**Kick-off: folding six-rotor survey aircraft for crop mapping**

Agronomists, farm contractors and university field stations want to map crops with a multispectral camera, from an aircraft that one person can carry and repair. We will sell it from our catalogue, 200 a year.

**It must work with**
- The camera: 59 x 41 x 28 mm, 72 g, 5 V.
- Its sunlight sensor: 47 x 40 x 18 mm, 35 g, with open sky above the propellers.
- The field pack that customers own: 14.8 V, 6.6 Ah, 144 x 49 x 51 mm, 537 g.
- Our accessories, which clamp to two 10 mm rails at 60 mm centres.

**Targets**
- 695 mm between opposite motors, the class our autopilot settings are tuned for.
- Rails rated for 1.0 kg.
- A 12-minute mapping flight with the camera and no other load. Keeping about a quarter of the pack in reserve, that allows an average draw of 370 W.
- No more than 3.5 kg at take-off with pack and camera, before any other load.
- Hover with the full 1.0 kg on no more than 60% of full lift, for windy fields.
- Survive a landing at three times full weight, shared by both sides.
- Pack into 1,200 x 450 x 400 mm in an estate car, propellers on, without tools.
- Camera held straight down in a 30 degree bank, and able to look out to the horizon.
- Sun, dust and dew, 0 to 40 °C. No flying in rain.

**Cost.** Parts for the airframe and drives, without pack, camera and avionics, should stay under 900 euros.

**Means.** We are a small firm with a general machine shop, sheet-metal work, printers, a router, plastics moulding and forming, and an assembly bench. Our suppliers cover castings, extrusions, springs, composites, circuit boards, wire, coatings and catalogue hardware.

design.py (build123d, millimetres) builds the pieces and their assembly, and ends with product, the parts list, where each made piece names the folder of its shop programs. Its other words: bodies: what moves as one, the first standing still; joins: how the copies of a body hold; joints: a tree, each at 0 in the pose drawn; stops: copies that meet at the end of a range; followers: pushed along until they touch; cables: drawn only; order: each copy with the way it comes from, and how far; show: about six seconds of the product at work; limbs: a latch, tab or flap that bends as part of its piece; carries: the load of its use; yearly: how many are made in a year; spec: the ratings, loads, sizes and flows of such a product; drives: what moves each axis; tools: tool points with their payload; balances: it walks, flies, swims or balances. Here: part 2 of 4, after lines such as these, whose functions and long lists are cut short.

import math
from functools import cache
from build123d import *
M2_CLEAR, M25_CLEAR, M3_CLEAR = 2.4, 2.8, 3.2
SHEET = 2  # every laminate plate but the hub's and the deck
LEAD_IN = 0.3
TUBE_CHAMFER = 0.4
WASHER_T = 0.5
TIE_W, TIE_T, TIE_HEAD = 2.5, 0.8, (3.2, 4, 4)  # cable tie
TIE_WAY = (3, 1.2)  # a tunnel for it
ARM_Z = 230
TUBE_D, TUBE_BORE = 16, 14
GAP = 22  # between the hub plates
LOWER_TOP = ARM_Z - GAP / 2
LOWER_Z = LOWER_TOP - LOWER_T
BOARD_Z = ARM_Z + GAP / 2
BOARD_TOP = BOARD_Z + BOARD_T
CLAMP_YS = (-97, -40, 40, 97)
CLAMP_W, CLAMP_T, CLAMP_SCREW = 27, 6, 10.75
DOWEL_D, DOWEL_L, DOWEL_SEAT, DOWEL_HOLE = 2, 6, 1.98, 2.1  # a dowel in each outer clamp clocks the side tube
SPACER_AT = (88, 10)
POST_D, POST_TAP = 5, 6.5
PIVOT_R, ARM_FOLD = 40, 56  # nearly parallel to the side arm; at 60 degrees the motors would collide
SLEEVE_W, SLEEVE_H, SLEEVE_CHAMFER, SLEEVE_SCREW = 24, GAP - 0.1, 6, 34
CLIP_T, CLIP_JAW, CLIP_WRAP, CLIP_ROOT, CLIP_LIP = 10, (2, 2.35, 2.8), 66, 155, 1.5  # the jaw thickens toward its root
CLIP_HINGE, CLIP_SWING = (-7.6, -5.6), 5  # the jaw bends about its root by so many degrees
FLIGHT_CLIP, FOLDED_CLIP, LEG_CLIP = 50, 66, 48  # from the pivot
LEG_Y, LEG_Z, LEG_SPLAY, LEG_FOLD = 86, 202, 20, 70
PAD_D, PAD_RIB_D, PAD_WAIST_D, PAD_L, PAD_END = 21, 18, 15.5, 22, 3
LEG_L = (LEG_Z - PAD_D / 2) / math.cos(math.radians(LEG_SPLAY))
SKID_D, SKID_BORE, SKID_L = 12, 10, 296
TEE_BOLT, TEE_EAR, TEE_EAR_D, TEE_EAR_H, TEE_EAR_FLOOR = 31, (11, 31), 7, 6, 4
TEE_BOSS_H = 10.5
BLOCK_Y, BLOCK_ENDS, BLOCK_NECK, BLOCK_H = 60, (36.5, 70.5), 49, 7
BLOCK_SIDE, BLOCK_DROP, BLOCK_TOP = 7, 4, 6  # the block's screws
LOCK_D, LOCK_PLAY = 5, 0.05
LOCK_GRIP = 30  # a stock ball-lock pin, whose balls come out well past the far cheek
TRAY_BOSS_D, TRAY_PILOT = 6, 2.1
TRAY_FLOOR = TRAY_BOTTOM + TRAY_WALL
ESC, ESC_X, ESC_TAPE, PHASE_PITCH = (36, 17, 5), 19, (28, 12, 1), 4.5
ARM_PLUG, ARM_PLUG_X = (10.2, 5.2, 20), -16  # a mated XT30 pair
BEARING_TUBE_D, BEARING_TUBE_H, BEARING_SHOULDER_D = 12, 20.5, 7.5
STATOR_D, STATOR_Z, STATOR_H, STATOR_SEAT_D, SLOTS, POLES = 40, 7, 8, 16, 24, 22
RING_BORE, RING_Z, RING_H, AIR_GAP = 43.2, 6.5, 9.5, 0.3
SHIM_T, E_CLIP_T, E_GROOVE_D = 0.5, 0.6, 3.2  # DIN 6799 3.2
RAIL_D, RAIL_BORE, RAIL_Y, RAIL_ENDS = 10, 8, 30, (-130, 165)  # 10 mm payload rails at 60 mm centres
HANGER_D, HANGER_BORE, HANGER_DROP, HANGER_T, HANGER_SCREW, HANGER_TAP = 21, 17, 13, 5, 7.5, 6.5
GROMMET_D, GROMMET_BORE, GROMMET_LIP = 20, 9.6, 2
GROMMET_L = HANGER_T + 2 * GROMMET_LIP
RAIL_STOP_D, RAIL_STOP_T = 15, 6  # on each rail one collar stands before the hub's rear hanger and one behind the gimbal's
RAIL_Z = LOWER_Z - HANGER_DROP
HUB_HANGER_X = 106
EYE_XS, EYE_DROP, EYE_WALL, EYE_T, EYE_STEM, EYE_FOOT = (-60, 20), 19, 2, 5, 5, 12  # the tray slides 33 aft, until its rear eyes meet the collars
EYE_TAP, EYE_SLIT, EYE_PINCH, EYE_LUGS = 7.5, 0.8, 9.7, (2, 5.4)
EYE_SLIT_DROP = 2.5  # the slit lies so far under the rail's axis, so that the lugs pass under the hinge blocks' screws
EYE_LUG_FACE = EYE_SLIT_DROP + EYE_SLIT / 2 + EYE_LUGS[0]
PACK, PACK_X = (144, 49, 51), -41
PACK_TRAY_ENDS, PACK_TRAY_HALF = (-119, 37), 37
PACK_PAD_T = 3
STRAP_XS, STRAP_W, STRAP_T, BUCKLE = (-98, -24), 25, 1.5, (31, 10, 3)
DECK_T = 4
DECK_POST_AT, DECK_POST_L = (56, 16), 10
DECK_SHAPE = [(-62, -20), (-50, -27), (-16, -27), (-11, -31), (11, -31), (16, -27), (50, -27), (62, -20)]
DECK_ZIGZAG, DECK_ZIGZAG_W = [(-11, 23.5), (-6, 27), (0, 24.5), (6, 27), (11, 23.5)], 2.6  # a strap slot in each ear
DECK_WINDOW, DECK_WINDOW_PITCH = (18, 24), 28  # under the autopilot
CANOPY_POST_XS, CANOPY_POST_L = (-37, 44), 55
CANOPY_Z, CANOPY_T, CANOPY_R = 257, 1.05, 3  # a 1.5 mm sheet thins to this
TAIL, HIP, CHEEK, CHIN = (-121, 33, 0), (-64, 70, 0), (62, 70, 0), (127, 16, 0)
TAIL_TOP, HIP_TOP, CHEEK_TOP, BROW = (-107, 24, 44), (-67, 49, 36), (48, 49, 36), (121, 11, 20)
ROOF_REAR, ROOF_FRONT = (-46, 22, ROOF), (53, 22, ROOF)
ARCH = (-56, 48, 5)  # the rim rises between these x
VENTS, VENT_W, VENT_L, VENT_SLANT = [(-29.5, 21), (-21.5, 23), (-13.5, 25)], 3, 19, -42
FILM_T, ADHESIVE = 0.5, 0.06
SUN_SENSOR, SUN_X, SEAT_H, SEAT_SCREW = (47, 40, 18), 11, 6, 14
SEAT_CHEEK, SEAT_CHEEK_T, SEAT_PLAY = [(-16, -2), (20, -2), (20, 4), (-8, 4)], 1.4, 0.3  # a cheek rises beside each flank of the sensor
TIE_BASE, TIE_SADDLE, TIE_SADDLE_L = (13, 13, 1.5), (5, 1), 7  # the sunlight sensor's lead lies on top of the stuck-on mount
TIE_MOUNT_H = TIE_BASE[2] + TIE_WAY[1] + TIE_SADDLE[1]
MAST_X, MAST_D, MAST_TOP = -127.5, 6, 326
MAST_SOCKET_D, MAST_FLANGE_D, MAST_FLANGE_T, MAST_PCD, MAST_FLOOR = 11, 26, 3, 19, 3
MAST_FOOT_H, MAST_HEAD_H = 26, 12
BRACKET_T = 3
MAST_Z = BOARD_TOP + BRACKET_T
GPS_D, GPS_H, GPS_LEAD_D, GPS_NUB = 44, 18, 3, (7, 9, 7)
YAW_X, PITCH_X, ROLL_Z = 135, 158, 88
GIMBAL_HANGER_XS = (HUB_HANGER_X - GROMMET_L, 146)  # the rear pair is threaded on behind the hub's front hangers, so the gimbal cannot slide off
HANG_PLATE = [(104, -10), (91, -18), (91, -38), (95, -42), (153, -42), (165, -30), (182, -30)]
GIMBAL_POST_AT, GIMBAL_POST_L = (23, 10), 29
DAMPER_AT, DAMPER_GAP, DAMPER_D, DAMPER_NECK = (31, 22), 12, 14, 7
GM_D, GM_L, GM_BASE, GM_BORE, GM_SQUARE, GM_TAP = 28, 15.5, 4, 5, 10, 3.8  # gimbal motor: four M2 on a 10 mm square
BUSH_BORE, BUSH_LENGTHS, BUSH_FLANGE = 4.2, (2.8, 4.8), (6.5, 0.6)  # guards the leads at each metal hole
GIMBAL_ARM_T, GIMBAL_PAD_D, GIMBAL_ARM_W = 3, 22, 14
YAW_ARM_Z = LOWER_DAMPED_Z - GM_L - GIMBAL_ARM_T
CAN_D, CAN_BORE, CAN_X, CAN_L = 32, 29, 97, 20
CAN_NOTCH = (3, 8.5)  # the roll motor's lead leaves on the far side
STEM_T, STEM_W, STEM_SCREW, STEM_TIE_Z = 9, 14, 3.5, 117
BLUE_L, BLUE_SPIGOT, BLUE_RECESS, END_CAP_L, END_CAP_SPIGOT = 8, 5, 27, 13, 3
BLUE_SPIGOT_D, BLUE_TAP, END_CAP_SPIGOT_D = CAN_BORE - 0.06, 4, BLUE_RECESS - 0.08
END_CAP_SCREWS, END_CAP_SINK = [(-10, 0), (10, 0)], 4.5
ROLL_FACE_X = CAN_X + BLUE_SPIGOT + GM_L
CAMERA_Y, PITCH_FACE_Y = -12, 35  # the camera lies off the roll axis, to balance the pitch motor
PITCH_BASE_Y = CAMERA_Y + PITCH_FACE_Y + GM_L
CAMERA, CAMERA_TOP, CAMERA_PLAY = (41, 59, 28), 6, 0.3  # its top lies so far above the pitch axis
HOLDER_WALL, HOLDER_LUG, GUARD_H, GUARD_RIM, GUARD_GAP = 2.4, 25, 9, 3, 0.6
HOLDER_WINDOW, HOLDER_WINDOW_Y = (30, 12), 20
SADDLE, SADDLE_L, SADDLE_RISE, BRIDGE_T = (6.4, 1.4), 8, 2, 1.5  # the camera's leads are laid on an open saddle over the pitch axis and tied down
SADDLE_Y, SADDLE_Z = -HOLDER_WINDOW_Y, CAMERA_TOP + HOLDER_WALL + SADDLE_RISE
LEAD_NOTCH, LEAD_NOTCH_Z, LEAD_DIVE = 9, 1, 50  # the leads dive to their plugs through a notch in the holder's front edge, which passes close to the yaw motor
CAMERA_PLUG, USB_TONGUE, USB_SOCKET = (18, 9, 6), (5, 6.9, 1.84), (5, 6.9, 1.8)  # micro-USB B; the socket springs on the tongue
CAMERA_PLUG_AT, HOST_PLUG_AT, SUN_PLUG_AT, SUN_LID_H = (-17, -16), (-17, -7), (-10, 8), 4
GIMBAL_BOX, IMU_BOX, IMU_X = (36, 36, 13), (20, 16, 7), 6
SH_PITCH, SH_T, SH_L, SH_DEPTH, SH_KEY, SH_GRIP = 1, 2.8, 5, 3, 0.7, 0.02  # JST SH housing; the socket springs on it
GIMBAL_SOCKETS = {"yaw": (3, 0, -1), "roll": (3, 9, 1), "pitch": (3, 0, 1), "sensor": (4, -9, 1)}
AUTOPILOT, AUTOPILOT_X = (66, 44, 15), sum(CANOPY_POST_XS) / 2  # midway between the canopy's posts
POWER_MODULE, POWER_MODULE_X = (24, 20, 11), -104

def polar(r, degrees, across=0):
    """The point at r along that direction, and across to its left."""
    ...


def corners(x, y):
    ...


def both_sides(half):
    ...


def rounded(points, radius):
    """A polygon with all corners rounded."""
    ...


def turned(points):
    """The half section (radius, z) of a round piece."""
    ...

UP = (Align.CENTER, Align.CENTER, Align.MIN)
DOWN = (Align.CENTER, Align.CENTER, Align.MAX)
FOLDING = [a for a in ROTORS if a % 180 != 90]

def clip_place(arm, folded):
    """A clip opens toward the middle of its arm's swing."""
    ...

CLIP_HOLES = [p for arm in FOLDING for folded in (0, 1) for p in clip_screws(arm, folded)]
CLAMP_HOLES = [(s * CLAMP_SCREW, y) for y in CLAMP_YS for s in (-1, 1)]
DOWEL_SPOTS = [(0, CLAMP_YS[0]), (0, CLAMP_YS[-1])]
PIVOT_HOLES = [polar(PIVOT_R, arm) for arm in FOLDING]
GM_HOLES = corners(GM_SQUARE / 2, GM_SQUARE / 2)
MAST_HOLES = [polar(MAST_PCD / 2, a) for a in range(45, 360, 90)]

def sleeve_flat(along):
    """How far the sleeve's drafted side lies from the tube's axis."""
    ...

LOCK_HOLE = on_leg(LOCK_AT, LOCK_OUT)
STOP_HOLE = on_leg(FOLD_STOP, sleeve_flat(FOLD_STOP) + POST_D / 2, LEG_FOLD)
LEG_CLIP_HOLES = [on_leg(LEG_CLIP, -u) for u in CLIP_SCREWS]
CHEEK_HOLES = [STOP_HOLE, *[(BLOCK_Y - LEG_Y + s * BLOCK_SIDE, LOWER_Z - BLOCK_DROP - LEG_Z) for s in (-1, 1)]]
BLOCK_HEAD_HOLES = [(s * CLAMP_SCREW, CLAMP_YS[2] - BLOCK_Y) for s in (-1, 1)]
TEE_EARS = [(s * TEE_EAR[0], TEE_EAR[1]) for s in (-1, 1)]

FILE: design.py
def make_rail_hanger():
    """A ring round the rail, whose axis is z, with a flat foot toward +y."""
    with BuildPart() as hanger:
        with BuildSketch() as ring:
            Circle(HANGER_D / 2)
            Rectangle(HANGER_D, HANGER_DROP, align=(Align.CENTER, Align.MIN))
            fillet(ring.vertices().group_by(Axis.Y)[-1], 1)
            Circle(HANGER_BORE / 2, mode=Mode.SUBTRACT)
        extrude(amount=HANGER_T / 2, both=True)
        with Locations(*[Pos(s * HANGER_SCREW, HANGER_DROP, 0) * Rot(90, 0, 0) for s in (-1, 1)]):
            Cylinder(1.25, HANGER_TAP, align=UP, mode=Mode.SUBTRACT)
    return hanger.part


def eye_body():
    with BuildPart() as body:
        with BuildSketch():
            Circle(RAIL_D / 2 + EYE_WALL)
            Rectangle(EYE_STEM, EYE_DROP, align=(Align.CENTER, Align.MIN))
            with Locations((0, EYE_DROP)):
                Rectangle(EYE_FOOT, EYE_WALL, align=(Align.CENTER, Align.MAX))
            with Locations((0, EYE_LUG_FACE)):
                Rectangle(EYE_PINCH + 2.8, EYE_SLIT + sum(EYE_LUGS), align=(Align.MIN, Align.MAX))
            Circle(RAIL_D / 2, mode=Mode.SUBTRACT)
            with Locations((0, EYE_SLIT_DROP)):
                Rectangle(2 * EYE_PINCH, EYE_SLIT, align=(Align.MIN, Align.CENTER), mode=Mode.SUBTRACT)
        extrude(amount=EYE_T / 2, both=True)
    return body.part


def make_tray_eye():
    """A slit collar: slackened, it lets the pack slide along the rails to balance the aircraft."""
    with BuildPart() as eye:
        add(eye_body())
        with Locations(Pos(0, EYE_DROP, 0) * Rot(90, 0, 0)):
            Cylinder(1.25, EYE_TAP, align=UP, mode=Mode.SUBTRACT)
        with Locations(Pos(EYE_PINCH, EYE_SLIT_DROP, 0) * Rot(90, 0, 0)):
            Cylinder(1.25, RAIL_D, align=UP, mode=Mode.SUBTRACT)
            Cylinder(M25_CLEAR / 2, RAIL_D, align=DOWN, mode=Mode.SUBTRACT)
    return eye.part


def make_pack_tray():
    (rear, front), half = PACK_TRAY_ENDS, PACK_TRAY_HALF
    with BuildPart() as tray:
        extrude(rounded(both_sides([(rear, half - 8), (rear + 6, half), (front - 6, half), (front, half - 8)]), 3), SHEET)
        with BuildSketch():
            with Locations(*[(x, s * (PACK[1] + STRAP_T) / 2) for x in STRAP_XS for s in (-1, 1)]):
                SlotOverall(STRAP_W + 5, 4)
            with Locations((PACK_X, 0)):
                with GridLocations(35, 0, 4, 1):
                    RectangleRounded(24, 26, 5)
        extrude(amount=SHEET, mode=Mode.SUBTRACT)
        with Locations(*[(x, s * RAIL_Y) for x in EYE_XS for s in (-1, 1)]):
            Hole(M25_CLEAR / 2)
    return tray.part


def make_pack_pad():
    with BuildPart() as pad:
        extrude(rounded([(-66, -20), (66, -20), (66, 20), (-66, 20)], 4), PACK_PAD_T)
    return pad.part


# ================================================================ deck, canopy, mast
def zigzag_slot():
    with BuildSketch() as slot:
        with BuildLine():
            path = FilletPolyline(*DECK_ZIGZAG, radius=DECK_ZIGZAG_W)
        SlotArc(path.wire(), DECK_ZIGZAG_W)
    return slot.sketch


def make_deck():
    with BuildPart() as deck:
        extrude(rounded(both_sides(DECK_SHAPE), 3), DECK_T)
        with BuildSketch():
            with Locations(*corners(36, 20)):
                SlotOverall(18, 4)
            with Locations((AUTOPILOT_X, 0)):
                with GridLocations(DECK_WINDOW_PITCH, 0, 2, 1):
                    RectangleRounded(*DECK_WINDOW, 4)
            with PolarLocations(0, 2):
                add(zigzag_slot())
        extrude(amount=DECK_T, mode=Mode.SUBTRACT)
        with Locations(*corners(*DECK_POST_AT), *[(x, 0) for x in CANOPY_POST_XS]):
            Hole(M25_CLEAR / 2)
    return deck.part


def facet(a, b, c):
    """The plane through three corners of the canopy, facing out."""
    a, b, c = map(Vector, (a, b, c))
    normal = (b - a).cross(c - a).normalized()
    return Plane(a, x_dir=(b - a).normalized(), z_dir=normal if normal.dot(a) > 0 else -normal)


def right(corner):
    return corner[0], -corner[1], corner[2]


SIDE_FACETS = [(TAIL, HIP, HIP_TOP), (HIP, CHEEK, HIP_TOP), (CHEEK, CHIN, CHEEK_TOP), (HIP_TOP, CHEEK_TOP, ROOF_REAR), (HIP_TOP, TAIL_TOP, ROOF_REAR), (CHEEK_TOP, BROW, ROOF_FRONT)]
CROSS_FACETS = [(TAIL, TAIL_TOP), (TAIL_TOP, ROOF_REAR), (ROOF_REAR, ROOF_FRONT), (ROOF_FRONT, BROW), (BROW, CHIN)]
FACETS = [facet(*f) for f in SIDE_FACETS] + [facet(*map(right, f)) for f in SIDE_FACETS] + [facet(a, right(a), b) for a, b in CROSS_FACETS]
SEAT_HOLES = [(SUN_X + s * SEAT_SCREW, 0) for s in (-1, 1)]
ROOF_HOLES = SEAT_HOLES + [(x, 0) for x in CANOPY_POST_XS]
STUDS = [facet(*map(right, SIDE_FACETS[2])).location * Pos(x, y, 0) for x, y in ((13, 33), (25, 22))]  # two studs on the right cheek


@cache
def canopy_body(inset):
    """The faceted dome with rounded creases, so far inside its outer face; it runs on below the rim."""
    with BuildPart() as core:
        with Locations((0, 0, -12)):
            Box(400, 300, 100, align=UP)
        for plane in FACETS:
            split(bisect_by=plane.offset(-CANOPY_R), keep=Keep.BOTTOM)
        offset(amount=CANOPY_R - inset, kind=Kind.ARC)
    return core.part


def canopy_cuts():
    """Vents and the arch of the rim, seen from the side."""
    with BuildSketch() as cuts:
        with Locations(*VENTS):
            SlotOverall(VENT_L, VENT_W, rotation=VENT_SLANT)
        with BuildLine():
            ThreePointArc((ARCH[0], 0), ((ARCH[0] + ARCH[1]) / 2, ARCH[2]), (ARCH[1], 0))
            Polyline((ARCH[1], 0), (ARCH[1], -2), (ARCH[0], -2), (ARCH[0], 0))
        make_face()
    return cuts.sketch


def make_canopy():
    with BuildPart() as canopy:
        add(canopy_body(0))
        add(canopy_body(CANOPY_T), mode=Mode.SUBTRACT)
        split(bisect_by=Plane.XY, keep=Keep.TOP)
        extrude(Plane.XZ * canopy_cuts(), 2 * HIP[1], both=True, mode=Mode.SUBTRACT)
        with Locations(*ROOF_HOLES):
            Hole(M3_CLEAR / 2)
        with Locations(*STUDS):
            Cylinder(M25_CLEAR / 2, 4 * CANOPY_T, mode=Mode.SUBTRACT)
    return canopy.part


REFLECTOR = [(2, 0.5), (66.5, 0.5), (53.5, 37.5), (14, 45.5)]


def make_reflector():
    """Reflective film on the canopy's rear quarters, by which the pilot tells tail from nose."""
    with BuildPart() as film:
        extrude(rounded(REFLECTOR, 1), FILM_T)
    return film.part


def make_sensor_seat():
    length, width = SUN_SENSOR[0] - 2, SUN_SENSOR[1] - 4
    with BuildPart() as seat:
        with BuildSketch():
            RectangleRounded(length, width, 4)
        extrude(amount=SEAT_H)
        room = SUN_SENSOR[1] + 2 * SEAT_PLAY
        extrude(Pos(0, 0, SEAT_H) * (Plane.XZ * rounded(SEAT_CHEEK, 0)), room / 2 + SEAT_CHEEK_T, both=True)
        with Locations((0, 0, SEAT_H)):
            Box(length, room, SEAT_H, align=UP, mode=Mode.SUBTRACT)
        with BuildSketch():
            RectangleRounded(length - 4, width - 4, 2)
            with Locations((-SEAT_SCREW, 0), (SEAT_SCREW, 0)):
                Rectangle(7, width, mode=Mode.SUBTRACT)
        extrude(amount=SEAT_H - 2, mode=Mode.SUBTRACT)
        with Locations((-SEAT_SCREW, 0), (SEAT_SCREW, 0)):
            Hole(TRAY_PILOT / 2)
    return seat.part


def make_mast_bracket():
    with BuildPart() as bracket:
        extrude(rounded(both_sides([(MAST_X - 15, 8), (MAST_X - 9, 15), (-SPACER_AT[0] + 6, 15)]), 3), BRACKET_T)
        with Locations((POWER_MODULE_X, 0)):
            Hole(GM_BORE / 2)
        with Locations(*[(-SPACER_AT[0], s * SPACER_AT[1]) for s in (-1, 1)], *[(MAST_X + x, y) for x, y in MAST_HOLES]):
            Hole(M25_CLEAR / 2)
    return bracket.part


def socket_outline(height):
    r, flange = MAST_SOCKET_D / 2, MAST_FLANGE_D / 2
    return [(flange, 0), (flange, MAST_FLANGE_T), (r + 1.5, MAST_FLANGE_T), (r, MAST_FLANGE_T + 3), (r, height - 0.5), (r - 0.5, height)]


def make_mast_socket(height, screwed):
    """The mast's foot or head: a flange, and a socket into which the rod is bonded."""
    bore = MAST_D / 2 + 0.05
    with BuildPart() as socket:
        revolve(turned([(0, 0), *socket_outline(height), (bore, height), (bore, MAST_FLOOR), (0, MAST_FLOOR)]), Axis.Z)
        if screwed:
            with Locations(*MAST_HOLES):
                Hole(1.25)
    return socket.part


def make_mast_foot():
    return make_mast_socket(MAST_FOOT_H, screwed=True)


def make_mast_head():
    return make_mast_socket(MAST_HEAD_H, screwed=False)


MAST_L = MAST_TOP - MAST_Z - 2 * MAST_FLOOR


def make_mast():
    """A length of stock carbon rod with a lead-in at both ends."""
    with BuildPart() as mast:
        Cylinder(MAST_D / 2, MAST_L, align=UP)
        chamfer(mast.edges().filter_by(GeomType.CIRCLE), TUBE_CHAMFER)
    return mast.part


# ================================================================ gimbal
GIMBAL_HANGER_HOLES = [(x, i * RAIL_Y + j * HANGER_SCREW) for x in GIMBAL_HANGER_XS for i, j in corners(1, 1)]


def make_hanger_plate():
    with BuildPart() as plate:
        extrude(rounded(both_sides(HANG_PLATE), 3), SHEET)
        with BuildSketch():
            with Locations((YAW_X, 0)):
                RectangleRounded(32, 26, 5)
            with Locations((172, 0)):
                SlotOverall(40, 8, rotation=90)
        extrude(amount=SHEET, mode=Mode.SUBTRACT)
        with Locations(*GIMBAL_HANGER_HOLES, *[(YAW_X + x, y) for x, y in corners(*GIMBAL_POST_AT)]):
            Hole(M25_CLEAR / 2)
    return plate.part


def make_damper_plate(holes, d):
    x, y = DAMPER_AT[0] + 7, DAMPER_AT[1] + 7
    with BuildPart() as plate:
        extrude(rounded(both_sides([(-x + 6, 6), (-x, 14), (-x, y), (-x + 14, y), (-12, y - 8), (12, y - 8), (x - 14, y), (x, y), (x, 14), (x - 6, 6)]), 5), SHEET)
        with Locations(*corners(*DAMPER_AT)):
            Hole(DAMPER_NECK / 2)
        with Locations(*holes):
            Hole(d / 2)
    return plate.part


def make_upper_damper_plate():
    return make_damper_plate(corners(*GIMBAL_POST_AT), M25_CLEAR)


def make_lower_damper_plate():
    with BuildPart() as plate:
        add(make_damper_plate(GM_HOLES, M2_CLEAR))
        Hole(GM_BORE / 2 + 1)
    return plate.part


def motor_pad(length):
    """A round pad with a gimbal motor's holes, on a strip that runs toward -x."""
    with BuildSketch() as pad:
        Circle(GIMBAL_PAD_D / 2)
        Rectangle(length, GIMBAL_ARM_W, align=(Align.MAX, Align.CENTER))
        fillet([v for v in pad.vertices() if v.X > 1 - length and abs(abs(v.Y) - GIMBAL_ARM_W / 2) < 0.01], 3)
        Circle(GM_BORE / 2, mode=Mode.SUBTRACT)
        with Locations(*GM_HOLES):
            Circle(M2_CLEAR / 2, mode=Mode.SUBTRACT)
    return pad.sketch


STEM_X = CAN_X + CAN_L - STEM_T / 2


def make_yaw_arm():
    with BuildPart() as arm:
        extrude(motor_pad(YAW_X - STEM_X + STEM_T / 2), GIMBAL_ARM_T)
        with Locations(*[(STEM_X - YAW_X, s * STEM_SCREW) for s in (-1, 1)]):
            Hole(M25_CLEAR / 2)
    return arm.part


def make_roll_housing():
    """A can round the roll motor, along z from its rear, with a stem toward +y up to the yaw arm."""
    stem = YAW_ARM_Z - ROLL_Z
    with BuildPart() as housing:
        Cylinder(CAN_D / 2, CAN_L, align=UP)
        with BuildSketch(Plane.XY.offset(CAN_L)) as sketch:
            Circle(CAN_D / 2)
            Rectangle(STEM_W, stem, align=(Align.CENTER, Align.MIN))
            fillet([v for v in sketch.vertices() if 1 < v.Y < stem - 1], 4)
        extrude(amount=-STEM_T)
        Hole(CAN_BORE / 2)
        with Locations(*[Pos(s * STEM_SCREW, stem, CAN_L - STEM_T / 2) * Rot(90, 0, 0) for s in (-1, 1)]):
            Cylinder(1.25, POST_TAP, align=UP, mode=Mode.SUBTRACT)
        with Locations(Pos(0, 0, BLUE_SPIGOT / 2) * Rot(90, 0, 0)):
            Cylinder(1.1, CAN_D + 2, mode=Mode.SUBTRACT)
        Box(CAN_D, *CAN_NOTCH, align=(Align.MIN, Align.CENTER, Align.MIN), mode=Mode.SUBTRACT)
    return housing.part


def make_roll_ring():
    """The blue bulkhead: its spigot enters the can and carries the roll motor."""
    r, spigot, top, c = CAN_D / 2, BLUE_SPIGOT_D / 2, BLUE_L + BLUE_SPIGOT, LEAD_IN
    with BuildPart() as ring:
        revolve(turned([(BLUE_RECESS / 2, 0), (r, 0), (r, BLUE_L), (spigot, BLUE_L), (spigot, top - c), (spigot - c, top), (GM_BORE / 2, top), (GM_BORE / 2, BLUE_L), (BLUE_RECESS / 2, BLUE_L)]), Axis.Z)
        with Locations(*GM_HOLES):
            Hole(M2_CLEAR / 2)
        with Locations(*[Pos(0, s * spigot, BLUE_L + BLUE_SPIGOT / 2) * Rot(90 * s, 0, 0) for s in (-1, 1)]):
            Cylinder(1, BLUE_TAP, align=UP, mode=Mode.SUBTRACT)
        with Locations(*END_CAP_SCREWS):
            Hole(1)
    return ring.part


END_CAP_BORE, END_CAP_FLOOR, END_CAP_LEAD = 24, 1.5, (5, 7)


def make_roll_cap():
    """Covers the roll motor's screws and leads; two countersunk screws draw it onto the ring."""
    r, spigot, top, c = CAN_D / 2, END_CAP_SPIGOT_D / 2, END_CAP_L + END_CAP_SPIGOT, LEAD_IN
    with BuildPart() as cap:
        revolve(turned([(0, 0), (r - 1, 0), (r, 1), (r, END_CAP_L), (spigot, END_CAP_L), (spigot, top - c), (spigot - c, top), (END_CAP_BORE / 2, top), (END_CAP_BORE / 2, END_CAP_FLOOR), (0, END_CAP_FLOOR)]), Axis.Z)
        with Locations(Pos(0, 0, END_CAP_LEAD[1]) * Rot(-90, 0, 0)):
            Cylinder(END_CAP_LEAD[0] / 2, CAN_D, align=UP, mode=Mode.SUBTRACT)
        with Locations(*[Pos(x, y, 0) * Rot(180, 0, 0) for x, y in END_CAP_SCREWS]):
            CounterSinkHole(M2_CLEAR / 2, END_CAP_SINK / 2, 2 * END_CAP_FLOOR, counter_sink_angle=90)
    return cap.part


ROLL_BEND_R = 4
ROLL_LEGS = (PITCH_BASE_Y - ROLL_BEND_R, PITCH_X - ROLL_FACE_X - GIMBAL_ARM_T - ROLL_BEND_R)


def make_roll_arm():
    """An L of sheet from the roll motor's face (the origin) to the back of the pitch motor."""
    t, r = GIMBAL_ARM_T, ROLL_BEND_R
    with BuildPart() as arm:
        extrude(Plane((0, 0, 0), x_dir=(0, -1, 0), z_dir=(1, 0, 0)) * motor_pad(ROLL_LEGS[0]), t)
        extrude(Plane((PITCH_X - ROLL_FACE_X, PITCH_BASE_Y, 0), x_dir=(1, 0, 0), z_dir=(0, 1, 0)) * motor_pad(ROLL_LEGS[1]), t)
        with BuildSketch():
            with Locations((t + r, ROLL_LEGS[0])):
                Circle(r + t)
                Circle(r, mode=Mode.SUBTRACT)
                Rectangle(r + t, r + t, align=(Align.MAX, Align.MIN), mode=Mode.INTERSECT)
        extrude(amount=GIMBAL_ARM_W / 2, both=True)
    return arm.part


POCKET = (CAMERA[0] + 2 * CAMERA_PLAY, CAMERA[1] + 2 * CAMERA_PLAY)
CAMERA_BOTTOM = CAMERA_TOP - CAMERA[2]
LUGS = [(s * HOLDER_LUG, 0) for s in (-1, 1)]
LUG_Z = CAMERA_BOTTOM + 2


def make_camera_holder():
    """A lid over the camera's back with a cheek on the pitch motor and two posts for the guard; the pitch axis is y."""
    top, w = CAMERA_TOP + HOLDER_WALL, HOLDER_WALL
    with BuildPart() as holder:
        with BuildSketch(Plane.XY.offset(-1)):
            RectangleRounded(POCKET[0] + 2 * w, POCKET[1] + 2 * w, 5)
        extrude(amount=top + 1)
        chamfer(holder.edges().group_by(Axis.Z)[-1], 1)
        with BuildSketch(Plane.XZ.offset(-PITCH_FACE_Y)):
            Circle(GIMBAL_PAD_D / 2 + 1)
        extrude(amount=PITCH_FACE_Y - POCKET[1] / 2)
        with BuildSketch(Plane.XY.offset(LUG_Z + GUARD_GAP)):
            with Locations(*LUGS):
                RectangleRounded(8, 8, 2.5)
        extrude(amount=top - 1 - LUG_Z - GUARD_GAP)
        with BuildSketch(Plane.XY.offset(CAMERA_TOP)):
            RectangleRounded(*POCKET, 3)
        extrude(amount=-CAMERA[2], mode=Mode.SUBTRACT)
        with BuildSketch(Plane.XY.offset(CAMERA_TOP)):  # the camera's back is its heat sink
            with Locations((0, -HOLDER_WINDOW_Y), (0, HOLDER_WINDOW_Y)):
                RectangleRounded(*HOLDER_WINDOW, 3)
        extrude(amount=w, mode=Mode.SUBTRACT)
        with Locations((POCKET[0] / 2 + w, SADDLE_Y, LEAD_NOTCH_Z)):
            Box(POCKET[0] / 2, LEAD_NOTCH, top, align=(Align.MAX, Align.CENTER, Align.MIN), mode=Mode.SUBTRACT)
        with Locations((0, SADDLE_Y, top)):  # a bridge over one window carries the saddle; the tie passes under it
            Box(SADDLE_L, HOLDER_WINDOW[1] + 2, BRIDGE_T, align=DOWN)
            Box(SADDLE_L, SADDLE[0], SADDLE_RISE, align=UP)
        fillet(holder.edges().filter_by_position(Axis.Z, SADDLE_Z - 0.1, SADDLE_Z + 0.1).filter_by(Axis.Y), 0.8)
        with Locations((0, SADDLE_Y, SADDLE_Z - SADDLE[1])):
            Box(TIE_WAY[0], HOLDER_WINDOW[1], w, align=DOWN, mode=Mode.SUBTRACT)
        with Locations(*[(x, y, LUG_Z) for x, y in LUGS]):
            Cylinder(TRAY_PILOT / 2, 9, align=UP, mode=Mode.SUBTRACT)
        with Locations(*[Pos(x, PITCH_FACE_Y - GIMBAL_ARM_T, z) * Rot(90, 0, 0) for x, z in GM_HOLES]):
            Cylinder(M2_CLEAR / 2, 4, align=DOWN, mode=Mode.SUBTRACT)
            Cylinder(2.2, 14, align=UP, mode=Mode.SUBTRACT)
            Cylinder(1.6, 2 * POCKET[1], align=UP, mode=Mode.SUBTRACT)  # a straight driver's way through the far wall
        with Locations(Pos(0, POCKET[1] / 2, 0) * Rot(-90, 0, 0)):
            Cylinder(GM_BORE / 2, 10, align=UP, mode=Mode.SUBTRACT)
    return holder.part


def make_camera_guard():
    """A frame round the lenses; two screws draw it and the camera up into the holder."""
    w, low = HOLDER_WALL, LUG_Z - GUARD_H
    with BuildPart() as guard:
        for z, grow in ((low, -2), (CAMERA_BOTTOM - 2, w), (LUG_Z, w)):
            with BuildSketch(Plane.XY.offset(z)):
                RectangleRounded(POCKET[0] + 2 * grow, POCKET[1] + 2 * grow, 5)
        loft(ruled=True)
        with BuildSketch(Plane.XY.offset(LUG_Z)):
            with Locations(*LUGS):
                RectangleRounded(8, 8, 2.5)
        extrude(amount=-3)
        with BuildSketch(Plane.XZ):  # tabs up the camera's ends
            with Locations((0, LUG_Z + 2)):
                SlotOverall(12, 9, rotation=90)
        extrude(amount=POCKET[1] / 2 + w, both=True)
        with BuildSketch(Plane.XY.offset(CAMERA_BOTTOM)):
            RectangleRounded(*POCKET, 3)
        extrude(amount=CAMERA[2], mode=Mode.SUBTRACT)
        with BuildSketch(Plane.XY.offset(CAMERA_BOTTOM)):
            RectangleRounded(POCKET[0] - 2 * GUARD_RIM - 2, POCKET[1] - 2 * GUARD_RIM - 2, 3)
        extrude(amount=-GUARD_H, mode=Mode.SUBTRACT)
        with Locations(*[(x, y, LUG_Z - 3) for x, y in LUGS]):
            Cylinder(M25_CLEAR / 2, 3, align=UP, mode=Mode.SUBTRACT)
            Cylinder(2.7, GUARD_H, align=DOWN, mode=Mode.SUBTRACT)
    return guard.part


# ================================================================ bought parts
HEADS = {"ISO7380": {2.5: (4.7, 1.4, 1.5), 3: (5.7, 1.65, 2)}, "ISO4762": {2: (3.8, 2, 1.5), 2.5: (4.5, 2.5, 2)}, "ISO7045": {2: (4, 1.6, 0)}, "TAPPING": {2.5: (4.8, 2.07, 0)}}

def make_screw(standard, d, length):
    head, height, key = HEADS[standard][d]
    r, tip = head / 2, (0.8 * d, 0.4 * d) if standard == "TAPPING" else (0.12 * d, 0.12 * d)
    crown = {"ISO7380": [(r, 0.15 * height), (0.91 * r, 0.4 * height), (0.45 * r, height)], "ISO4762": [(r, 0.9 * height), (0.91 * r, height)]}.get(standard, [(r, 0.5 * height), (0.65 * r, height)])
    with BuildPart() as screw:
        revolve(turned([(0, -length), (d / 2 - tip[1], -length), (d / 2, tip[0] - length), (d / 2, 0), (r, 0), *crown, (0, height)]), Axis.Z)
        with BuildSketch(Plane.XY.offset(height)):
            if key:
                RegularPolygon(key / 2, 6, major_radius=False)
            else:
                Rectangle(0.5 * head, 0.5)
                Rectangle(0.5, 0.5 * head)
        extrude(amount=-0.55 * height, mode=Mode.SUBTRACT)
    return screw.part


def make_countersunk_screw():
    with BuildPart() as screw:
        revolve(turned([(0, -25), (0.8, -25), (1, -24.8), (1, -1.24), (2.24, 0), (0, 0)]), Axis.Z)
        with BuildSketch():
            RegularPolygon(0.65, 6, major_radius=False)
        extrude(amount=-0.8, mode=Mode.SUBTRACT)
    return screw.part


def make_lock_nut(d, flats, hex_height, height):
    with BuildPart() as nut:
        with BuildSketch():
            RegularPolygon(flats / 2, 6, major_radius=False)
        extrude(amount=hex_height)
        with Locations((0, 0, hex_height)):
            Cone(0.47 * flats, 0.4 * flats, height - hex_height, align=UP)
        Hole(d / 2)
    return nut.part


def make_thumb_screw():
    with BuildPart() as screw:
        revolve(turned([(0, -6), (1.25, -6), (1.25, 0), (6, 0), (6, 1.5), (0, 1.5)]), Axis.Z)
        extrude(Plane.XZ * rounded([(-7, 1), (8, 1), (8, 7), (3, 6), (-7, 3)], 0.8), 1.5, both=True)
    return screw.part


def make_lock_pin():
    with BuildPart() as pin:
        revolve(turned([(0, -LOCK_GRIP - 4), (LOCK_D / 2 - 0.5, -LOCK_GRIP - 4), (LOCK_D / 2, -LOCK_GRIP - 3), (LOCK_D / 2, 0), (4.5, 0), (4.5, 2.5), (2, 2.5), (2, 3.5), (0, 3.5)]), Axis.Z)
    return pin.part


def make_dowel():
    with BuildPart() as dowel:
        Cylinder(DOWEL_D / 2, DOWEL_L, align=UP)
        chamfer(dowel.edges().filter_by(GeomType.CIRCLE), 0.2)
    return dowel.part


def make_e_clip():
    with BuildPart() as clip:
        with BuildSketch():
            Circle(3.5)
            Circle(E_GROOVE_D / 2, mode=Mode.SUBTRACT)
            Polygon((0, -1.35), (1, -1.35), (4, -2.3), (4, 2.3), (1, 1.35), (0, 1.35), align=None, mode=Mode.SUBTRACT)
        extrude(amount=E_CLIP_T)
    return clip.part


def stator_teeth():
    with BuildSketch() as teeth:
        Circle(STATOR_D / 2)
        Circle(STATOR_D / 2 - 1, mode=Mode.SUBTRACT)
        with PolarLocations(STATOR_D / 2, SLOTS, 180 / SLOTS):
            Rectangle(4, 1.2, mode=Mode.SUBTRACT)
        with PolarLocations(15, SLOTS):
            Rectangle(9, 1.4)
        Circle(12)
        Circle(8.5, mode=Mode.SUBTRACT)
        with PolarLocations(7.5, 4):
            Rectangle(3, 3)
        Circle(7.2)
        Circle(BEARING_TUBE_D / 2, mode=Mode.SUBTRACT)
    return teeth.sketch


def make_stator():
    with BuildPart() as stator:
        extrude(Plane.XY.offset(STATOR_Z) * stator_teeth(), STATOR_H)
    return stator.part


def make_winding():
    """A coil on every tooth, and the ring of star point and phase ends beneath."""
    with BuildPart() as winding:
        with BuildSketch(Plane.XY.offset(STATOR_Z - 1.5)):
            with PolarLocations(0, SLOTS):
                Polygon((12.3, -1.4), (18.6, -2.1), (18.6, 2.1), (12.3, 1.4), align=None)
        extrude(amount=STATOR_H + 3)
        with BuildSketch(Plane.XY.offset(STATOR_Z)):
            with PolarLocations(15, SLOTS):
                Rectangle(9, 1.4)
        extrude(amount=STATOR_H, mode=Mode.SUBTRACT)
        with BuildSketch(Plane.XY.offset(STATOR_Z - 2)):
            Circle(14)
            Circle(10, mode=Mode.SUBTRACT)
        extrude(amount=1.5)
    return winding.part


def make_magnet_ring():
    with BuildPart() as ring:
        with BuildSketch(Plane.XY.offset(STATOR_Z - 0.2)):
            Circle(RING_BORE / 2 - 0.02)
            Circle(STATOR_D / 2 + AIR_GAP, mode=Mode.SUBTRACT)
            with PolarLocations(STATOR_D / 2, POLES):
                Rectangle(2.4, 1, mode=Mode.SUBTRACT)
        extrude(amount=STATOR_H)
    return ring.part


def make_case(length, width, height, radius=2, edge=0.8):
    """The case of a bought electronic unit."""
    with BuildPart() as case:
        with BuildSketch():
            RectangleRounded(length, width, radius)
        extrude(amount=height)
        fillet(case.edges().group_by(Axis.Z)[-1], edge)
    return case.part


def make_socketed_case(size, sockets):
    """A case with plain sockets, each (x, y, length along x, length along y), sunk into its sides."""
    with BuildPart() as case:
        add(make_case(*size))
        for x, y, dx, dy in sockets:
            with Locations((x, y, size[2] / 2)):
                Box(dx, dy, 4, mode=Mode.SUBTRACT)
    return case.part


def make_autopilot():
    return make_socketed_case(AUTOPILOT, [(0, s * AUTOPILOT[1] / 2, 50, 2) for s in (-1, 1)] + [(s * AUTOPILOT[0] / 2, 0, 2, 36) for s in (-1, 1)])


def make_sh_plug(poles, less=0):
    """A keyed JST SH housing along z, from its socket's mouth; made so much less, it is the socket."""
    w, t = (poles + 1) * SH_PITCH / 2, SH_T / 2 - less
    with BuildPart() as plug:
        extrude(Plane.XY.offset(-SH_DEPTH) * rounded([(-w, -t), (w, -t), (w, t - SH_KEY), (w - SH_KEY, t), (SH_KEY - w, t), (-w, t - SH_KEY)], 0), SH_L)
    return plug.part


def side_socket(size, x, side):
    """The mouth of a socket in that side of a case; z points out."""
    return Plane((x, side * size[1] / 2, size[2] / 2), x_dir=(-side, 0, 0), z_dir=(0, side, 0)).location


def make_gimbal_controller():
    """Supply and autopilot plug in at the rear, the three motors and the inertial sensor at the sides."""
    with BuildPart() as case:
        add(make_socketed_case(GIMBAL_BOX, [(-GIMBAL_BOX[0] / 2, 1.5, 2, 12)]))
        for poles, x, side in GIMBAL_SOCKETS.values():
            add(side_socket(GIMBAL_BOX, x, side) * make_sh_plug(poles, SH_GRIP), mode=Mode.SUBTRACT)
    return case.part


def make_inertial_sensor():
    with BuildPart() as case:
        add(make_case(*IMU_BOX))
        add(side_socket(IMU_BOX, 0, 1) * make_sh_plug(4, SH_GRIP), mode=Mode.SUBTRACT)
    return case.part


def make_unit(name):
    """A unit on the board, with the sockets of its leads."""
    size = UNITS[name][0]
    return make_socketed_case(size, UNIT_SOCKETS.get(name, []))


def make_radio():
    size = UNITS["Telemetry radio"][0]
    with BuildPart() as radio:
        add(make_case(*size))
        with Locations((size[0] / 2, 0, size[2] / 2)):
            Box(*USB_SOCKET, align=(Align.MAX, Align.CENTER, Align.CENTER), mode=Mode.SUBTRACT)
    return radio.part


def make_sunlight_sensor():
    with BuildPart() as sensor:
        with BuildSketch():
            RectangleRounded(*SUN_SENSOR[:2], 5)
        extrude(amount=SUN_SENSOR[2] - SUN_LID_H)
        chamfer(sensor.edges().group_by(Axis.Z)[0], 1)
        with Locations((SUN_SENSOR[0] / 2, *SUN_PLUG_AT)):
            Box(*USB_SOCKET, align=(Align.MAX, Align.CENTER, Align.CENTER), mode=Mode.SUBTRACT)
    return sensor.part


def make_camera_plug(length=CAMERA_PLUG[0]):
    """A micro-USB plug along x, with its tongue behind the origin."""
    with BuildPart() as plug:
        with BuildSketch(Plane.YZ):
            RectangleRounded(*CAMERA_PLUG[1:], 2)
        extrude(amount=length)
        Box(*USB_TONGUE, align=(Align.MAX, Align.CENTER, Align.CENTER))
    return plug.part


def make_esc():
    with BuildPart() as esc:
        Box(*ESC, align=UP)
        fillet(esc.edges().filter_by(Axis.X), 2)
        with Locations(*[(ESC[0] / 2, s * PHASE_PITCH, ESC[2] / 2) for s in (-1, 0, 1)]):  # sockets for the phase wires' bullets
            Cylinder(1.75, 2, rotation=(0, 90, 0), mode=Mode.SUBTRACT)
    return esc.part


def make_foam_tape():
    with BuildPart() as tape:
        Box(*ESC_TAPE, align=UP)
    return tape.part


def make_pack():
    with BuildPart() as pack:
        Box(*PACK, align=UP)
        fillet(pack.edges(), 4)
    return pack.part


def make_strap():
    """A loop round pack and tray, along x, from the pack's underside."""
    height = PACK[2] + PACK_PAD_T + SHEET
    with BuildPart() as strap:
        with BuildSketch(Plane.YZ):
            with Locations((0, height / 2)):
                RectangleRounded(PACK[1] + 2 * STRAP_T, height + 2 * STRAP_T, 2.5)
                RectangleRounded(PACK[1], height, 1, mode=Mode.SUBTRACT)
        extrude(amount=STRAP_W / 2, both=True)
        with BuildSketch(Plane.XY.offset(-STRAP_T / 2)):
            with Locations((0, (BUCKLE[1] - PACK[1]) / 2)):
                RectangleRounded(*BUCKLE[:2], 2)
        extrude(amount=-BUCKLE[2])
    return strap.part


def make_plug(size):
    """Keyed plugs along z, with grooves to grip."""
    w, t, half = (v / 2 for v in size)
    key = 0.6 * t
    with BuildPart() as plug:
        extrude(rounded([(-w, -t), (w - key, -t), (w, key - t), (w, t - key), (w - key, t), (-w, t)], 0.4), half, both=True)
        with Locations((0, -t, 0), (0, t, 0)):
            with Locations(*[(0, 0, s * 0.6 * half) for s in (-1, 0, 1)]):
                Box(w, 0.2 * t, 0.12 * half, mode=Mode.SUBTRACT)
    return plug.part


def make_grommet():
    r, t, bore, end = GROMMET_D / 2, HANGER_T / 2, GROMMET_BORE / 2, GROMMET_L / 2
    half = [(bore, end - 0.8), (bore + 0.8, end), (r - 1, end), (r, end - 1), (r, t), (HANGER_BORE / 2, t)]
    with BuildPart() as grommet:
        revolve(turned(both_sides(half)), Axis.Z)
    return grommet.part


def make_rail_stop():
    """A slit collar along z; its own screw draws the lugs together."""
    with BuildPart() as collar:
        with BuildSketch():
            Circle(RAIL_STOP_D / 2)
            Rectangle(RAIL_STOP_D / 2 + 5, 6, align=(Align.MIN, Align.CENTER))
            Circle(RAIL_D / 2, mode=Mode.SUBTRACT)
            Rectangle(RAIL_STOP_D, EYE_SLIT, align=(Align.MIN, Align.CENTER), mode=Mode.SUBTRACT)
        extrude(amount=RAIL_STOP_T)
        with Locations(Pos(RAIL_STOP_D / 2 + 2.2, -3, RAIL_STOP_T / 2) * Rot(90, 0, 0)):
            Cylinder(1.25, 6, align=DOWN)
            Cylinder(2.25, 2.5, align=UP)
    return collar.part


def make_damper():
    """A hollow rubber ball with a button at each end."""
    h, neck = DAMPER_GAP / 2, DAMPER_NECK / 2
    half = [(4.5, 2), (2, h - 1), (2, h + SHEET + 1.5), (4.5, h + SHEET + 1.5), (5, h + SHEET), (neck, h + SHEET), (neck, h), (5, h), (5, h - 1), (6.5, 3), (DAMPER_D / 2, 1)]
    with BuildPart() as damper:
        revolve(turned(both_sides(half)), Axis.Z)
    return damper.part


def make_gimbal_stator():
    with BuildPart() as stator:
        Cylinder(GM_D / 2, GM_BASE, align=UP)
        Cylinder(11, GM_L - GM_TAP - 0.7, align=UP)
        Hole(GM_BORE / 2 + 1.05)
        with Locations(*GM_HOLES):
            Cylinder(1, GM_TAP, align=UP, mode=Mode.SUBTRACT)
    return stator.part


def make_gimbal_rotor():
    """The bell with its magnets, on a hollow shaft."""
    roof = GM_L - GM_TAP - 0.6
    with BuildPart() as rotor:
        revolve(turned([(GM_BORE / 2, 0.5), (GM_BORE / 2 + 1, 0.5), (GM_BORE / 2 + 1, roof), (11.3, roof), (11.3, GM_BASE + 0.5), (GM_D / 2, GM_BASE + 0.5), (GM_D / 2, GM_L - 0.8),
                        (GM_D / 2 - 0.8, GM_L), (GM_BORE / 2, GM_L)]), Axis.Z)
        with Locations(*[(x, y, GM_L) for x, y in GM_HOLES]):
            Cylinder(1, GM_TAP, align=DOWN, mode=Mode.SUBTRACT)
    return rotor.part


def make_camera():
    """Four narrow-band lenses and one colour lens look down."""
    with BuildPart() as camera:
        with BuildSketch(Plane.XY.offset(CAMERA_BOTTOM)):
            RectangleRounded(*CAMERA[:2], 3)
        extrude(amount=CAMERA[2])
        with Locations(*[(x, y - 8, CAMERA_BOTTOM) for x, y in corners(7.5, 7.5)], (0, 16, CAMERA_BOTTOM)):
            Cylinder(5, 2, align=DOWN)
            with Locations((0, 0, -2)):
                Cone(4, 2.5, 1.5, align=UP, mode=Mode.SUBTRACT)
        with Locations((CAMERA[0] / 2, *CAMERA_PLUG_AT), (CAMERA[0] / 2, *HOST_PLUG_AT)):  # supply, and host socket for the sunlight sensor
            Box(*USB_SOCKET, align=(Align.MAX, Align.CENTER, Align.CENTER), mode=Mode.SUBTRACT)
    return camera.part


def make_gps():
    r = GPS_D / 2
    with BuildPart() as gps:
        revolve(turned([(0, 0), (r - 3, 0), (r, 2), (r, 5.5), (r - 0.6, 6), (r, 6.5), (r - 1, GPS_H), (0, GPS_H)]), Axis.Z)
        fillet(gps.edges().group_by(Axis.Z)[-1].filter_by(GeomType.CIRCLE), 6)
        with Locations((2 - r, 0, 1)):  # the nub marks its tail
            add(make_case(*GPS_NUB, 2, 1.5))
    return gps.part


def make_tie_mount():
    with BuildPart() as mount:
        add(make_case(*TIE_BASE, 1.5, 0.5))
        Box(TIE_SADDLE[0], TIE_SADDLE_L, TIE_MOUNT_H, align=UP)
        with Locations((0, 0, TIE_BASE[2])):
            Box(TIE_BASE[0], *TIE_WAY, align=UP, mode=Mode.SUBTRACT)
    return mount.part


def make_saddle_tie(saddle, crown):
    """Round a saddle, whose top is the origin, and over the leads that lie on it along y."""
    half, t = saddle[0] / 2, saddle[1]
    room = rounded([(-half, -t), (half, -t), *crown], 0)
    with BuildPart() as tie:
        with BuildSketch(Plane.XZ):
            add(room)
            offset(amount=TIE_T)
            add(room, mode=Mode.SUBTRACT)
        extrude(amount=TIE_W / 2, both=True)
        with Locations((-half - TIE_T / 2, 0, -t)):
            Box(*TIE_HEAD, align=(Align.MAX, Align.CENTER, Align.MIN))
    return tie.part


def make_cable_tie():
    """Round the mast and the antenna's lead."""
    with BuildPart() as tie:
        with BuildSketch():
            with Locations((0, GPS_LEAD_D / 2)):
                SlotCenterToCenter(GPS_LEAD_D, MAST_D + 1.6, rotation=90)
                SlotCenterToCenter(GPS_LEAD_D, MAST_D, rotation=90, mode=Mode.SUBTRACT)
        extrude(amount=1.25, both=True)
        with Locations((0, -MAST_D / 2 - 2, 0)):
            Box(4, 3.2, 4)
    return tie.part


def make_stem_tie():
    """Round the roll housing's stem and the camera's leads, which pass on its -y side."""
    with BuildPart() as tie:
        with BuildSketch():
            with Locations((0, -1.5)):
                RectangleRounded(STEM_T + 1.6, STEM_W + 4.6, 0.8)
                Rectangle(STEM_T, STEM_W + 3, mode=Mode.SUBTRACT)
        extrude(amount=1.25, both=True)
        with Locations((-STEM_T / 2 - 2, 0, 0)):
            Box(3.2, 4, 4)
    return tie.part


def make_cable_bush(length=BUSH_LENGTHS[0]):
    """Bonded into a 5 mm hole, flange up."""
    bore, r, (flange, t) = BUSH_BORE / 2, GM_BORE / 2 - 0.03, BUSH_FLANGE
    with BuildPart() as bush:
        revolve(turned([(bore, -length), (r - 0.15, -length), (r, 0.4 - length), (r, 0), (flange / 2, 0), (flange / 2, t), (bore + LEAD_IN, t), (bore, t - LEAD_IN)]), Axis.Z)
    return bush.part


WHIP = [(-149, -75, 370), (-128, -75, 318), (-110, -74, 262), (-108, -74, 230), (-122, -75, 164), (-164, -75, 66)]
WHIP_PLANE = Plane((*polar(130.5, 210), ARM_Z), x_dir=(*polar(1, 210), 0), z_dir=(0, 0, 1))


def make_whip():
    """A dipole of spring wire, with the tie that holds its middle to an arm; the arm runs along x."""
    middle, arm = Vector(WHIP[3]), WHIP_PLANE
    with BuildPart() as whip:
        with BuildLine():
            path = Spline(*[arm.to_local_coords(Vector(p)) for p in WHIP])
        with BuildSketch(Plane(path @ 0, z_dir=path % 0)):
            Circle(0.8)
        sweep()
        with Locations(arm.to_local_coords(middle)):
            Box(6, 4, 12)
        with BuildSketch(Plane.YZ):
            Circle(TUBE_D / 2 + 1)
            Circle(TUBE_D / 2, mode=Mode.SUBTRACT)
        extrude(amount=1.5, both=True)
    return whip.part


# ================================================================ where each copy stands, what holds it, and in which order it goes on
# Screws in metal are set with medium thread-locking compound
PLACES, BODIES, JOINS, ORDER = {}, {"frame": []}, [], []
JOINTS, STOPS, LIMBS, FOLLOWERS, DRIVES, CABLES = [], [], [], [], [], []
FLIP = Rot(180, 0, 0)
X, Y, Z = (1, 0, 0), (0, 1, 0), (0, 0, 1)
BACK, RIGHT, BELOW = (-1, 0, 0), (0, -1, 0), (0, 0, -1)
SIDES = {30: "front left", 90: "left", 150: "rear left", 210: "rear right", 270: "right", 330: "front right"}
BUTTON_SCREWS = {f"Button screw M2.5x{length}": ("ISO7380", 2.5, length) for length in (5, 6, 8, 10, 14, 18)}
B5, B6, B8, B10, B14, B18 = BUTTON_SCREWS
PIVOT_BOLT = "Pivot bolt"


def frame(origin, x_dir, z_dir):
    return Plane(origin, x_dir=x_dir, z_dir=z_dir).location


def point(place, *local):
    return [round(v, 3) for v in (place * Pos(*local)).position]


def way(place, local=Z):
    return [round(v, 4) for v in (place * Pos(*local)).position - place.position]


def put(piece, place, body="frame"):
    PLACES.setdefault(piece, []).append(place)
    name = f"{piece}-{len(PLACES[piece])}"
    BODIES.setdefault(body, []).append(name)
    return name


def step(steps, names, source=None, travel=40, **more):
    steps.append({"put": names, **({"from": list(source), "travel": travel} if source else {}), **more})


def fit(steps, piece, places, source=None, travel=40, body="frame", **more):
    """Copies that go on in one step; screws and nuts come along their own axes."""
    places = places if isinstance(places, list) else [places]
    names = [put(piece, place, body) for place in places]
    step(steps, names, source or (way(places[0]) if steps else None), travel, **more)
    return names if len(names) > 1 else names[0]


def group(steps, name, inner, source, travel):
    steps.append({"group": name, "steps": inner})
    step(steps, ["@" + name], source, travel)


def join(a, b, how):
    JOINS.append([a, b, how])


def lead(d, colour, *stops):
    """A cable through (body, point, direction)."""
    CABLES.append({"d": d, "finish": colour + " rubber", "through": [[body, list(at), [round(v, 4) for v in Vector(*heading).normalized()]] for body, at, heading in stops]})


def on(body, place, *stops):
    return [(body, point(place, *at), way(place, heading)) for at, heading in stops]


def fixed(*stops):
    return [("frame", at, heading) for at, heading in stops]


def tied(steps, piece, place, to, body="frame"):
    """A cable tie, which is closed in its place."""
    tie = put(piece, place, body)
    step(steps, [tie], in_place="tied")
    join(tie, to, "tie")


def sleeved_tube(steps, piece, root, body):
    """A tube bonded into its pivot sleeve with epoxy, built aside; x runs along it and z is the pivot."""
    inner = []
    sleeve = fit(inner, "Pivot sleeve", root * frame((0, 0, 0), Y, X), body=body)
    tube = fit(inner, piece, root, way(root, X), body=body)
    join(tube, sleeve, "glue")
    fit(inner, B5, root * Pos(SLEEVE_SCREW, sleeve_flat(SLEEVE_SCREW), 0) * Rot(-90, 0, 0), body=body)
    steps.append({"group": body + " tube", "steps": inner})
    return tube, sleeve


def pivots(steps, heads, grip):
    """Each bolt clamps its bush between the plates; the sleeve stays free."""
    nuts = [place * Pos(0, 0, -grip) * FLIP for place in heads]
    for piece, places in ((PIVOT_BOLT, heads), ("Lock nut M3", nuts)):
        fit(steps, "Washer", places)
        fit(steps, piece, [place * Pos(0, 0, WASHER_T) for place in places])


def jaw(name, clip, place, tube):
    """The clip's jaw, which the tube presses aside as it passes."""
    x, y = CLIP_HINGE
    LIMBS.append({"name": name, "of": clip, "box": [[x - 2, -GAP / 2, -CLIP_T], [TUBE_D / 2, y, CLIP_T]], "at": point(place, x, y, 0), "axis": way(place, BELOW), "range": [0, CLIP_SWING]})
    FOLLOWERS.append({"joint": name, "between": [name, tube], "toward": -1})


def bearing(steps, place, turning, source, fixed_body, moving_body):
    """A motor bearing's outer and inner ring, which go in together."""
    rings = [put("Bearing outer ring", place, fixed_body), put("Bearing inner ring", turning, moving_body)]
    step(steps, rings, source, 15)
    return rings


def ringed(steps, piece, places, source):
    """Rail hangers, each with its grommet buttoned in."""
    grommets = []
    for place in places:
        inner = []
        hanger = fit(inner, piece, place)
        grommets.append(fit(inner, "Grommet", place))
        join(grommets[-1], hanger, "snap")
        group(steps, hanger, inner, source, 30)
    return grommets


def hanger_places(spots, foot):
    return [frame((x, y, RAIL_Z), (0, foot, 0), X) for x, y in spots]


# ---------------------------------------------------------------- lower plate, with all that is screwed to it
LOWER = fit(ORDER, "Lower plate", Pos(0, 0, LOWER_Z))
LOWER_CLAMPS = []
for x, y in DOWEL_SPOTS:
    steps = []
    LOWER_CLAMPS.append(fit(steps, "Lower clamp", frame((x, y, ARM_Z), X, Y)))
    join(fit(steps, "Dowel", Pos(x, y, ARM_Z - TUBE_BORE / 2 - DOWEL_L), BELOW, 15), LOWER_CLAMPS[-1], "press")
    group(ORDER, LOWER_CLAMPS[-1], steps, Z, 30)
fit(ORDER, "Hub spacer", [Pos(x, y, LOWER_TOP) for x, y in corners(*SPACER_AT)], Z)
ARM_TUBES, FOLD_CLIPS = {}, {}
for arm in FOLDING:
    root = Pos(*polar(PIVOT_R, arm), ARM_Z) * Rot(0, 0, arm)
    ARM_TUBES[arm], _ = sleeved_tube(ORDER, "Arm tube", root, SIDES[arm] + " arm")
    step(ORDER, [f"@{SIDES[arm]} arm tube"], Z)
    fit(ORDER, "Pivot bush", root * Pos(0, 0, -GAP / 2))
    FOLD_CLIPS[arm] = (fit(ORDER, "Clip", clip_place(arm, 0), way(root, X), 240), fit(ORDER, "Red clip" if arm in (30, 330) else "Clip", clip_place(arm, 1), Z))
fit(ORDER, B8, [Pos(x, y, LOWER_Z) * FLIP for x, y in corners(CLAMP_SCREW, CLAMP_YS[-1]) + corners(*SPACER_AT)])
fit(ORDER, B10, [Pos(x, y, LOWER_Z) * FLIP for x, y in CLIP_HOLES])
HUB_GROMMETS = ringed(ORDER, "Rail hanger", hanger_places(corners(HUB_HANGER_X, RAIL_Y), 1), BELOW)
fit(ORDER, B8, [Pos(x, y + s * HANGER_SCREW, LOWER_TOP) for x, y in corners(HUB_HANGER_X, RAIL_Y) for s in (-1, 1)])

# ---------------------------------------------------------------- legs
for side, turn in (("left", 0), ("right", 180)):
    body, steps = side + " leg", []
    cheek = Rot(0, 0, turn) * frame((0, LEG_Y, LEG_Z), Y, X)
    root = cheek * Rot(0, 0, LEG_SPLAY - 90)
    tube, sleeve = sleeved_tube(steps, "Leg tube", root, body)
    step(steps, [f"@{body} tube"])
    seat = root * Pos(LEG_CLIP, 0, 0) * Rot(0, 0, 90) * Rot(90, 0, 0)
    clip = fit(steps, "Clip", seat, way(root, X), 180)
    fit(steps, "Leg cheek", cheek * Pos(0, 0, -GAP / 2 - SHEET), way(cheek, BELOW))
    fit(steps, "Pivot bush", cheek * Pos(0, 0, -GAP / 2))
    block = Rot(0, 0, turn) * Pos(0, BLOCK_Y, LOWER_Z - BLOCK_H / 2)
    fit(steps, "Hinge block", block, way(cheek))
    stop = fit(steps, "Hub spacer", cheek * Pos(*STOP_HOLE, -GAP / 2))
    fit(steps, "Leg cheek", cheek * Pos(0, 0, GAP / 2))
    for face in (Pos(0, 0, GAP / 2 + SHEET), Pos(0, 0, -GAP / 2 - SHEET) * FLIP):
        fit(steps, B6, [cheek * Pos(x, y, 0) * face for x, y in CHEEK_HOLES])
        fit(steps, B8, [cheek * Pos(x, y, 0) * face for x, y in LEG_CLIP_HOLES])
    pivots(steps, [cheek * Pos(0, 0, GAP / 2 + SHEET)], GAP + 2 * SHEET)
    fit(steps, "Lock pin", cheek * Pos(*LOCK_HOLE, GAP / 2 + SHEET), body=side + " lock pin")
    outer, inner = (root * frame((LEG_L, 0, 0), (0, 0, -s), (0, s, 0)) for s in (1, -1))
    halves = [fit(steps, "Tee half", inner, body=body)]
    skid = fit(steps, "Skid", root * Pos(LEG_L, 0, -SKID_L / 2), way(outer), body=body)
    halves.append(fit(steps, "Tee half", outer, body=body))
    for half in (inner, outer):
        fit(steps, "Cap screw M2.5x10", half * Pos(*TEE_EARS[0], TEE_EAR_FLOOR), body=body)
    fit(steps, "Cap screw M2.5x25", inner * Pos(0, TEE_BOLT, TEE_BOSS_H), body=body)
    fit(steps, "Lock nut M2.5", outer * Pos(0, TEE_BOLT, TEE_BOSS_H), body=body)
    for half in halves:
        join(half, skid, "clamp")
        join(half, tube, "clamp")
    for end in (Rot(0, 0, 0), FLIP):
        pad = root * Pos(LEG_L, 0, 0) * end * Pos(0, 0, -SKID_L / 2 - PAD_END)
        join(fit(steps, "Skid pad", pad, way(pad, BELOW), body=body), skid, "press")
    group(ORDER, body, steps, BELOW, 60)
    fit(ORDER, B8, [Rot(0, 0, turn) * Pos(s * BLOCK_TOP, BLOCK_Y, LOWER_TOP) for s in (-1, 1)])
    LOWER_CLAMPS.append(fit(ORDER, "Lower clamp", Rot(0, 0, turn) * frame((0, CLAMP_YS[2], ARM_Z), X, Y), Z))
    fit(ORDER, B14, [block * Pos(x, y, -BLOCK_H / 2) * FLIP for x, y in BLOCK_HEAD_HOLES])
    # Put back in its hole, the pin holds the folded leg up too. It stays in by its sprung ball
    JOINTS += [{"name": side + " lock", "type": "slide", "on": "frame", "moves": side + " lock pin", "at": point(cheek, *LOCK_HOLE, 0), "axis": way(cheek), "range": [0, 35], "loose": True},
               {"name": side + " leg fold", "type": "hinge", "on": "frame", "moves": body, "at": point(cheek, 0, 0, 0), "axis": way(cheek), "range": [0, LEG_FOLD],
                "after": {side + " lock": 35}, "lifted": True, "holds_by": [clip, tube]}]
    STOPS += [{"joint": side + " leg fold", "at": 0, "between": [tube, clip]}, {"joint": side + " leg fold", "at": LEG_FOLD, "between": [sleeve, stop]}]
    jaw(body + " jaw", clip, seat, tube)

# ---------------------------------------------------------------- side tube and power board
join(fit(ORDER, "Power module", Pos(POWER_MODULE_X, 0, LOWER_TOP), Z), LOWER, "glue")
ACROSS = Pos(0, 0, ARM_Z) * Rot(0, 0, 90)
SIDE_TUBE = fit(ORDER, "Side tube", ACROSS, Z)
join(fit(ORDER, "Slot liner", ACROSS), SIDE_TUBE, "glue")
for clamp in LOWER_CLAMPS + fit(ORDER, "Upper clamp", [frame((0, y, ARM_Z), X, RIGHT) for y in CLAMP_YS], Z):
    join(clamp, SIDE_TUBE, "clamp")
steps = []
BOARD = fit(steps, "Power board", Pos(0, 0, BOARD_Z))
fit(steps, "Deck post", [Pos(x, y, BOARD_TOP) for x, y in corners(*DECK_POST_AT)])
fit(steps, B6, [Pos(x, y, BOARD_Z) * FLIP for x, y in corners(*DECK_POST_AT)])
group(ORDER, "board", steps, Z, 40)
fit(ORDER, B18, [Pos(x, y, BOARD_TOP) for x, y in CLAMP_HOLES])
fit(ORDER, B6, [Pos(x, y, BOARD_TOP) for x, y in corners(*SPACER_AT)[2:]])
fit(ORDER, B8, [Pos(x, y, BOARD_TOP) for x, y in CLIP_HOLES])
pivots(ORDER, [Pos(x, y, BOARD_TOP) for x, y in PIVOT_HOLES], BOARD_TOP - LOWER_Z)

# ---------------------------------------------------------------- mounts and motors
PROP_PLACES, ARM_PLUG_PLACE = {}, frame((ARM_PLUG_X, 0, TRAY_FLOOR + ARM_PLUG[1] / 2), Y, X)
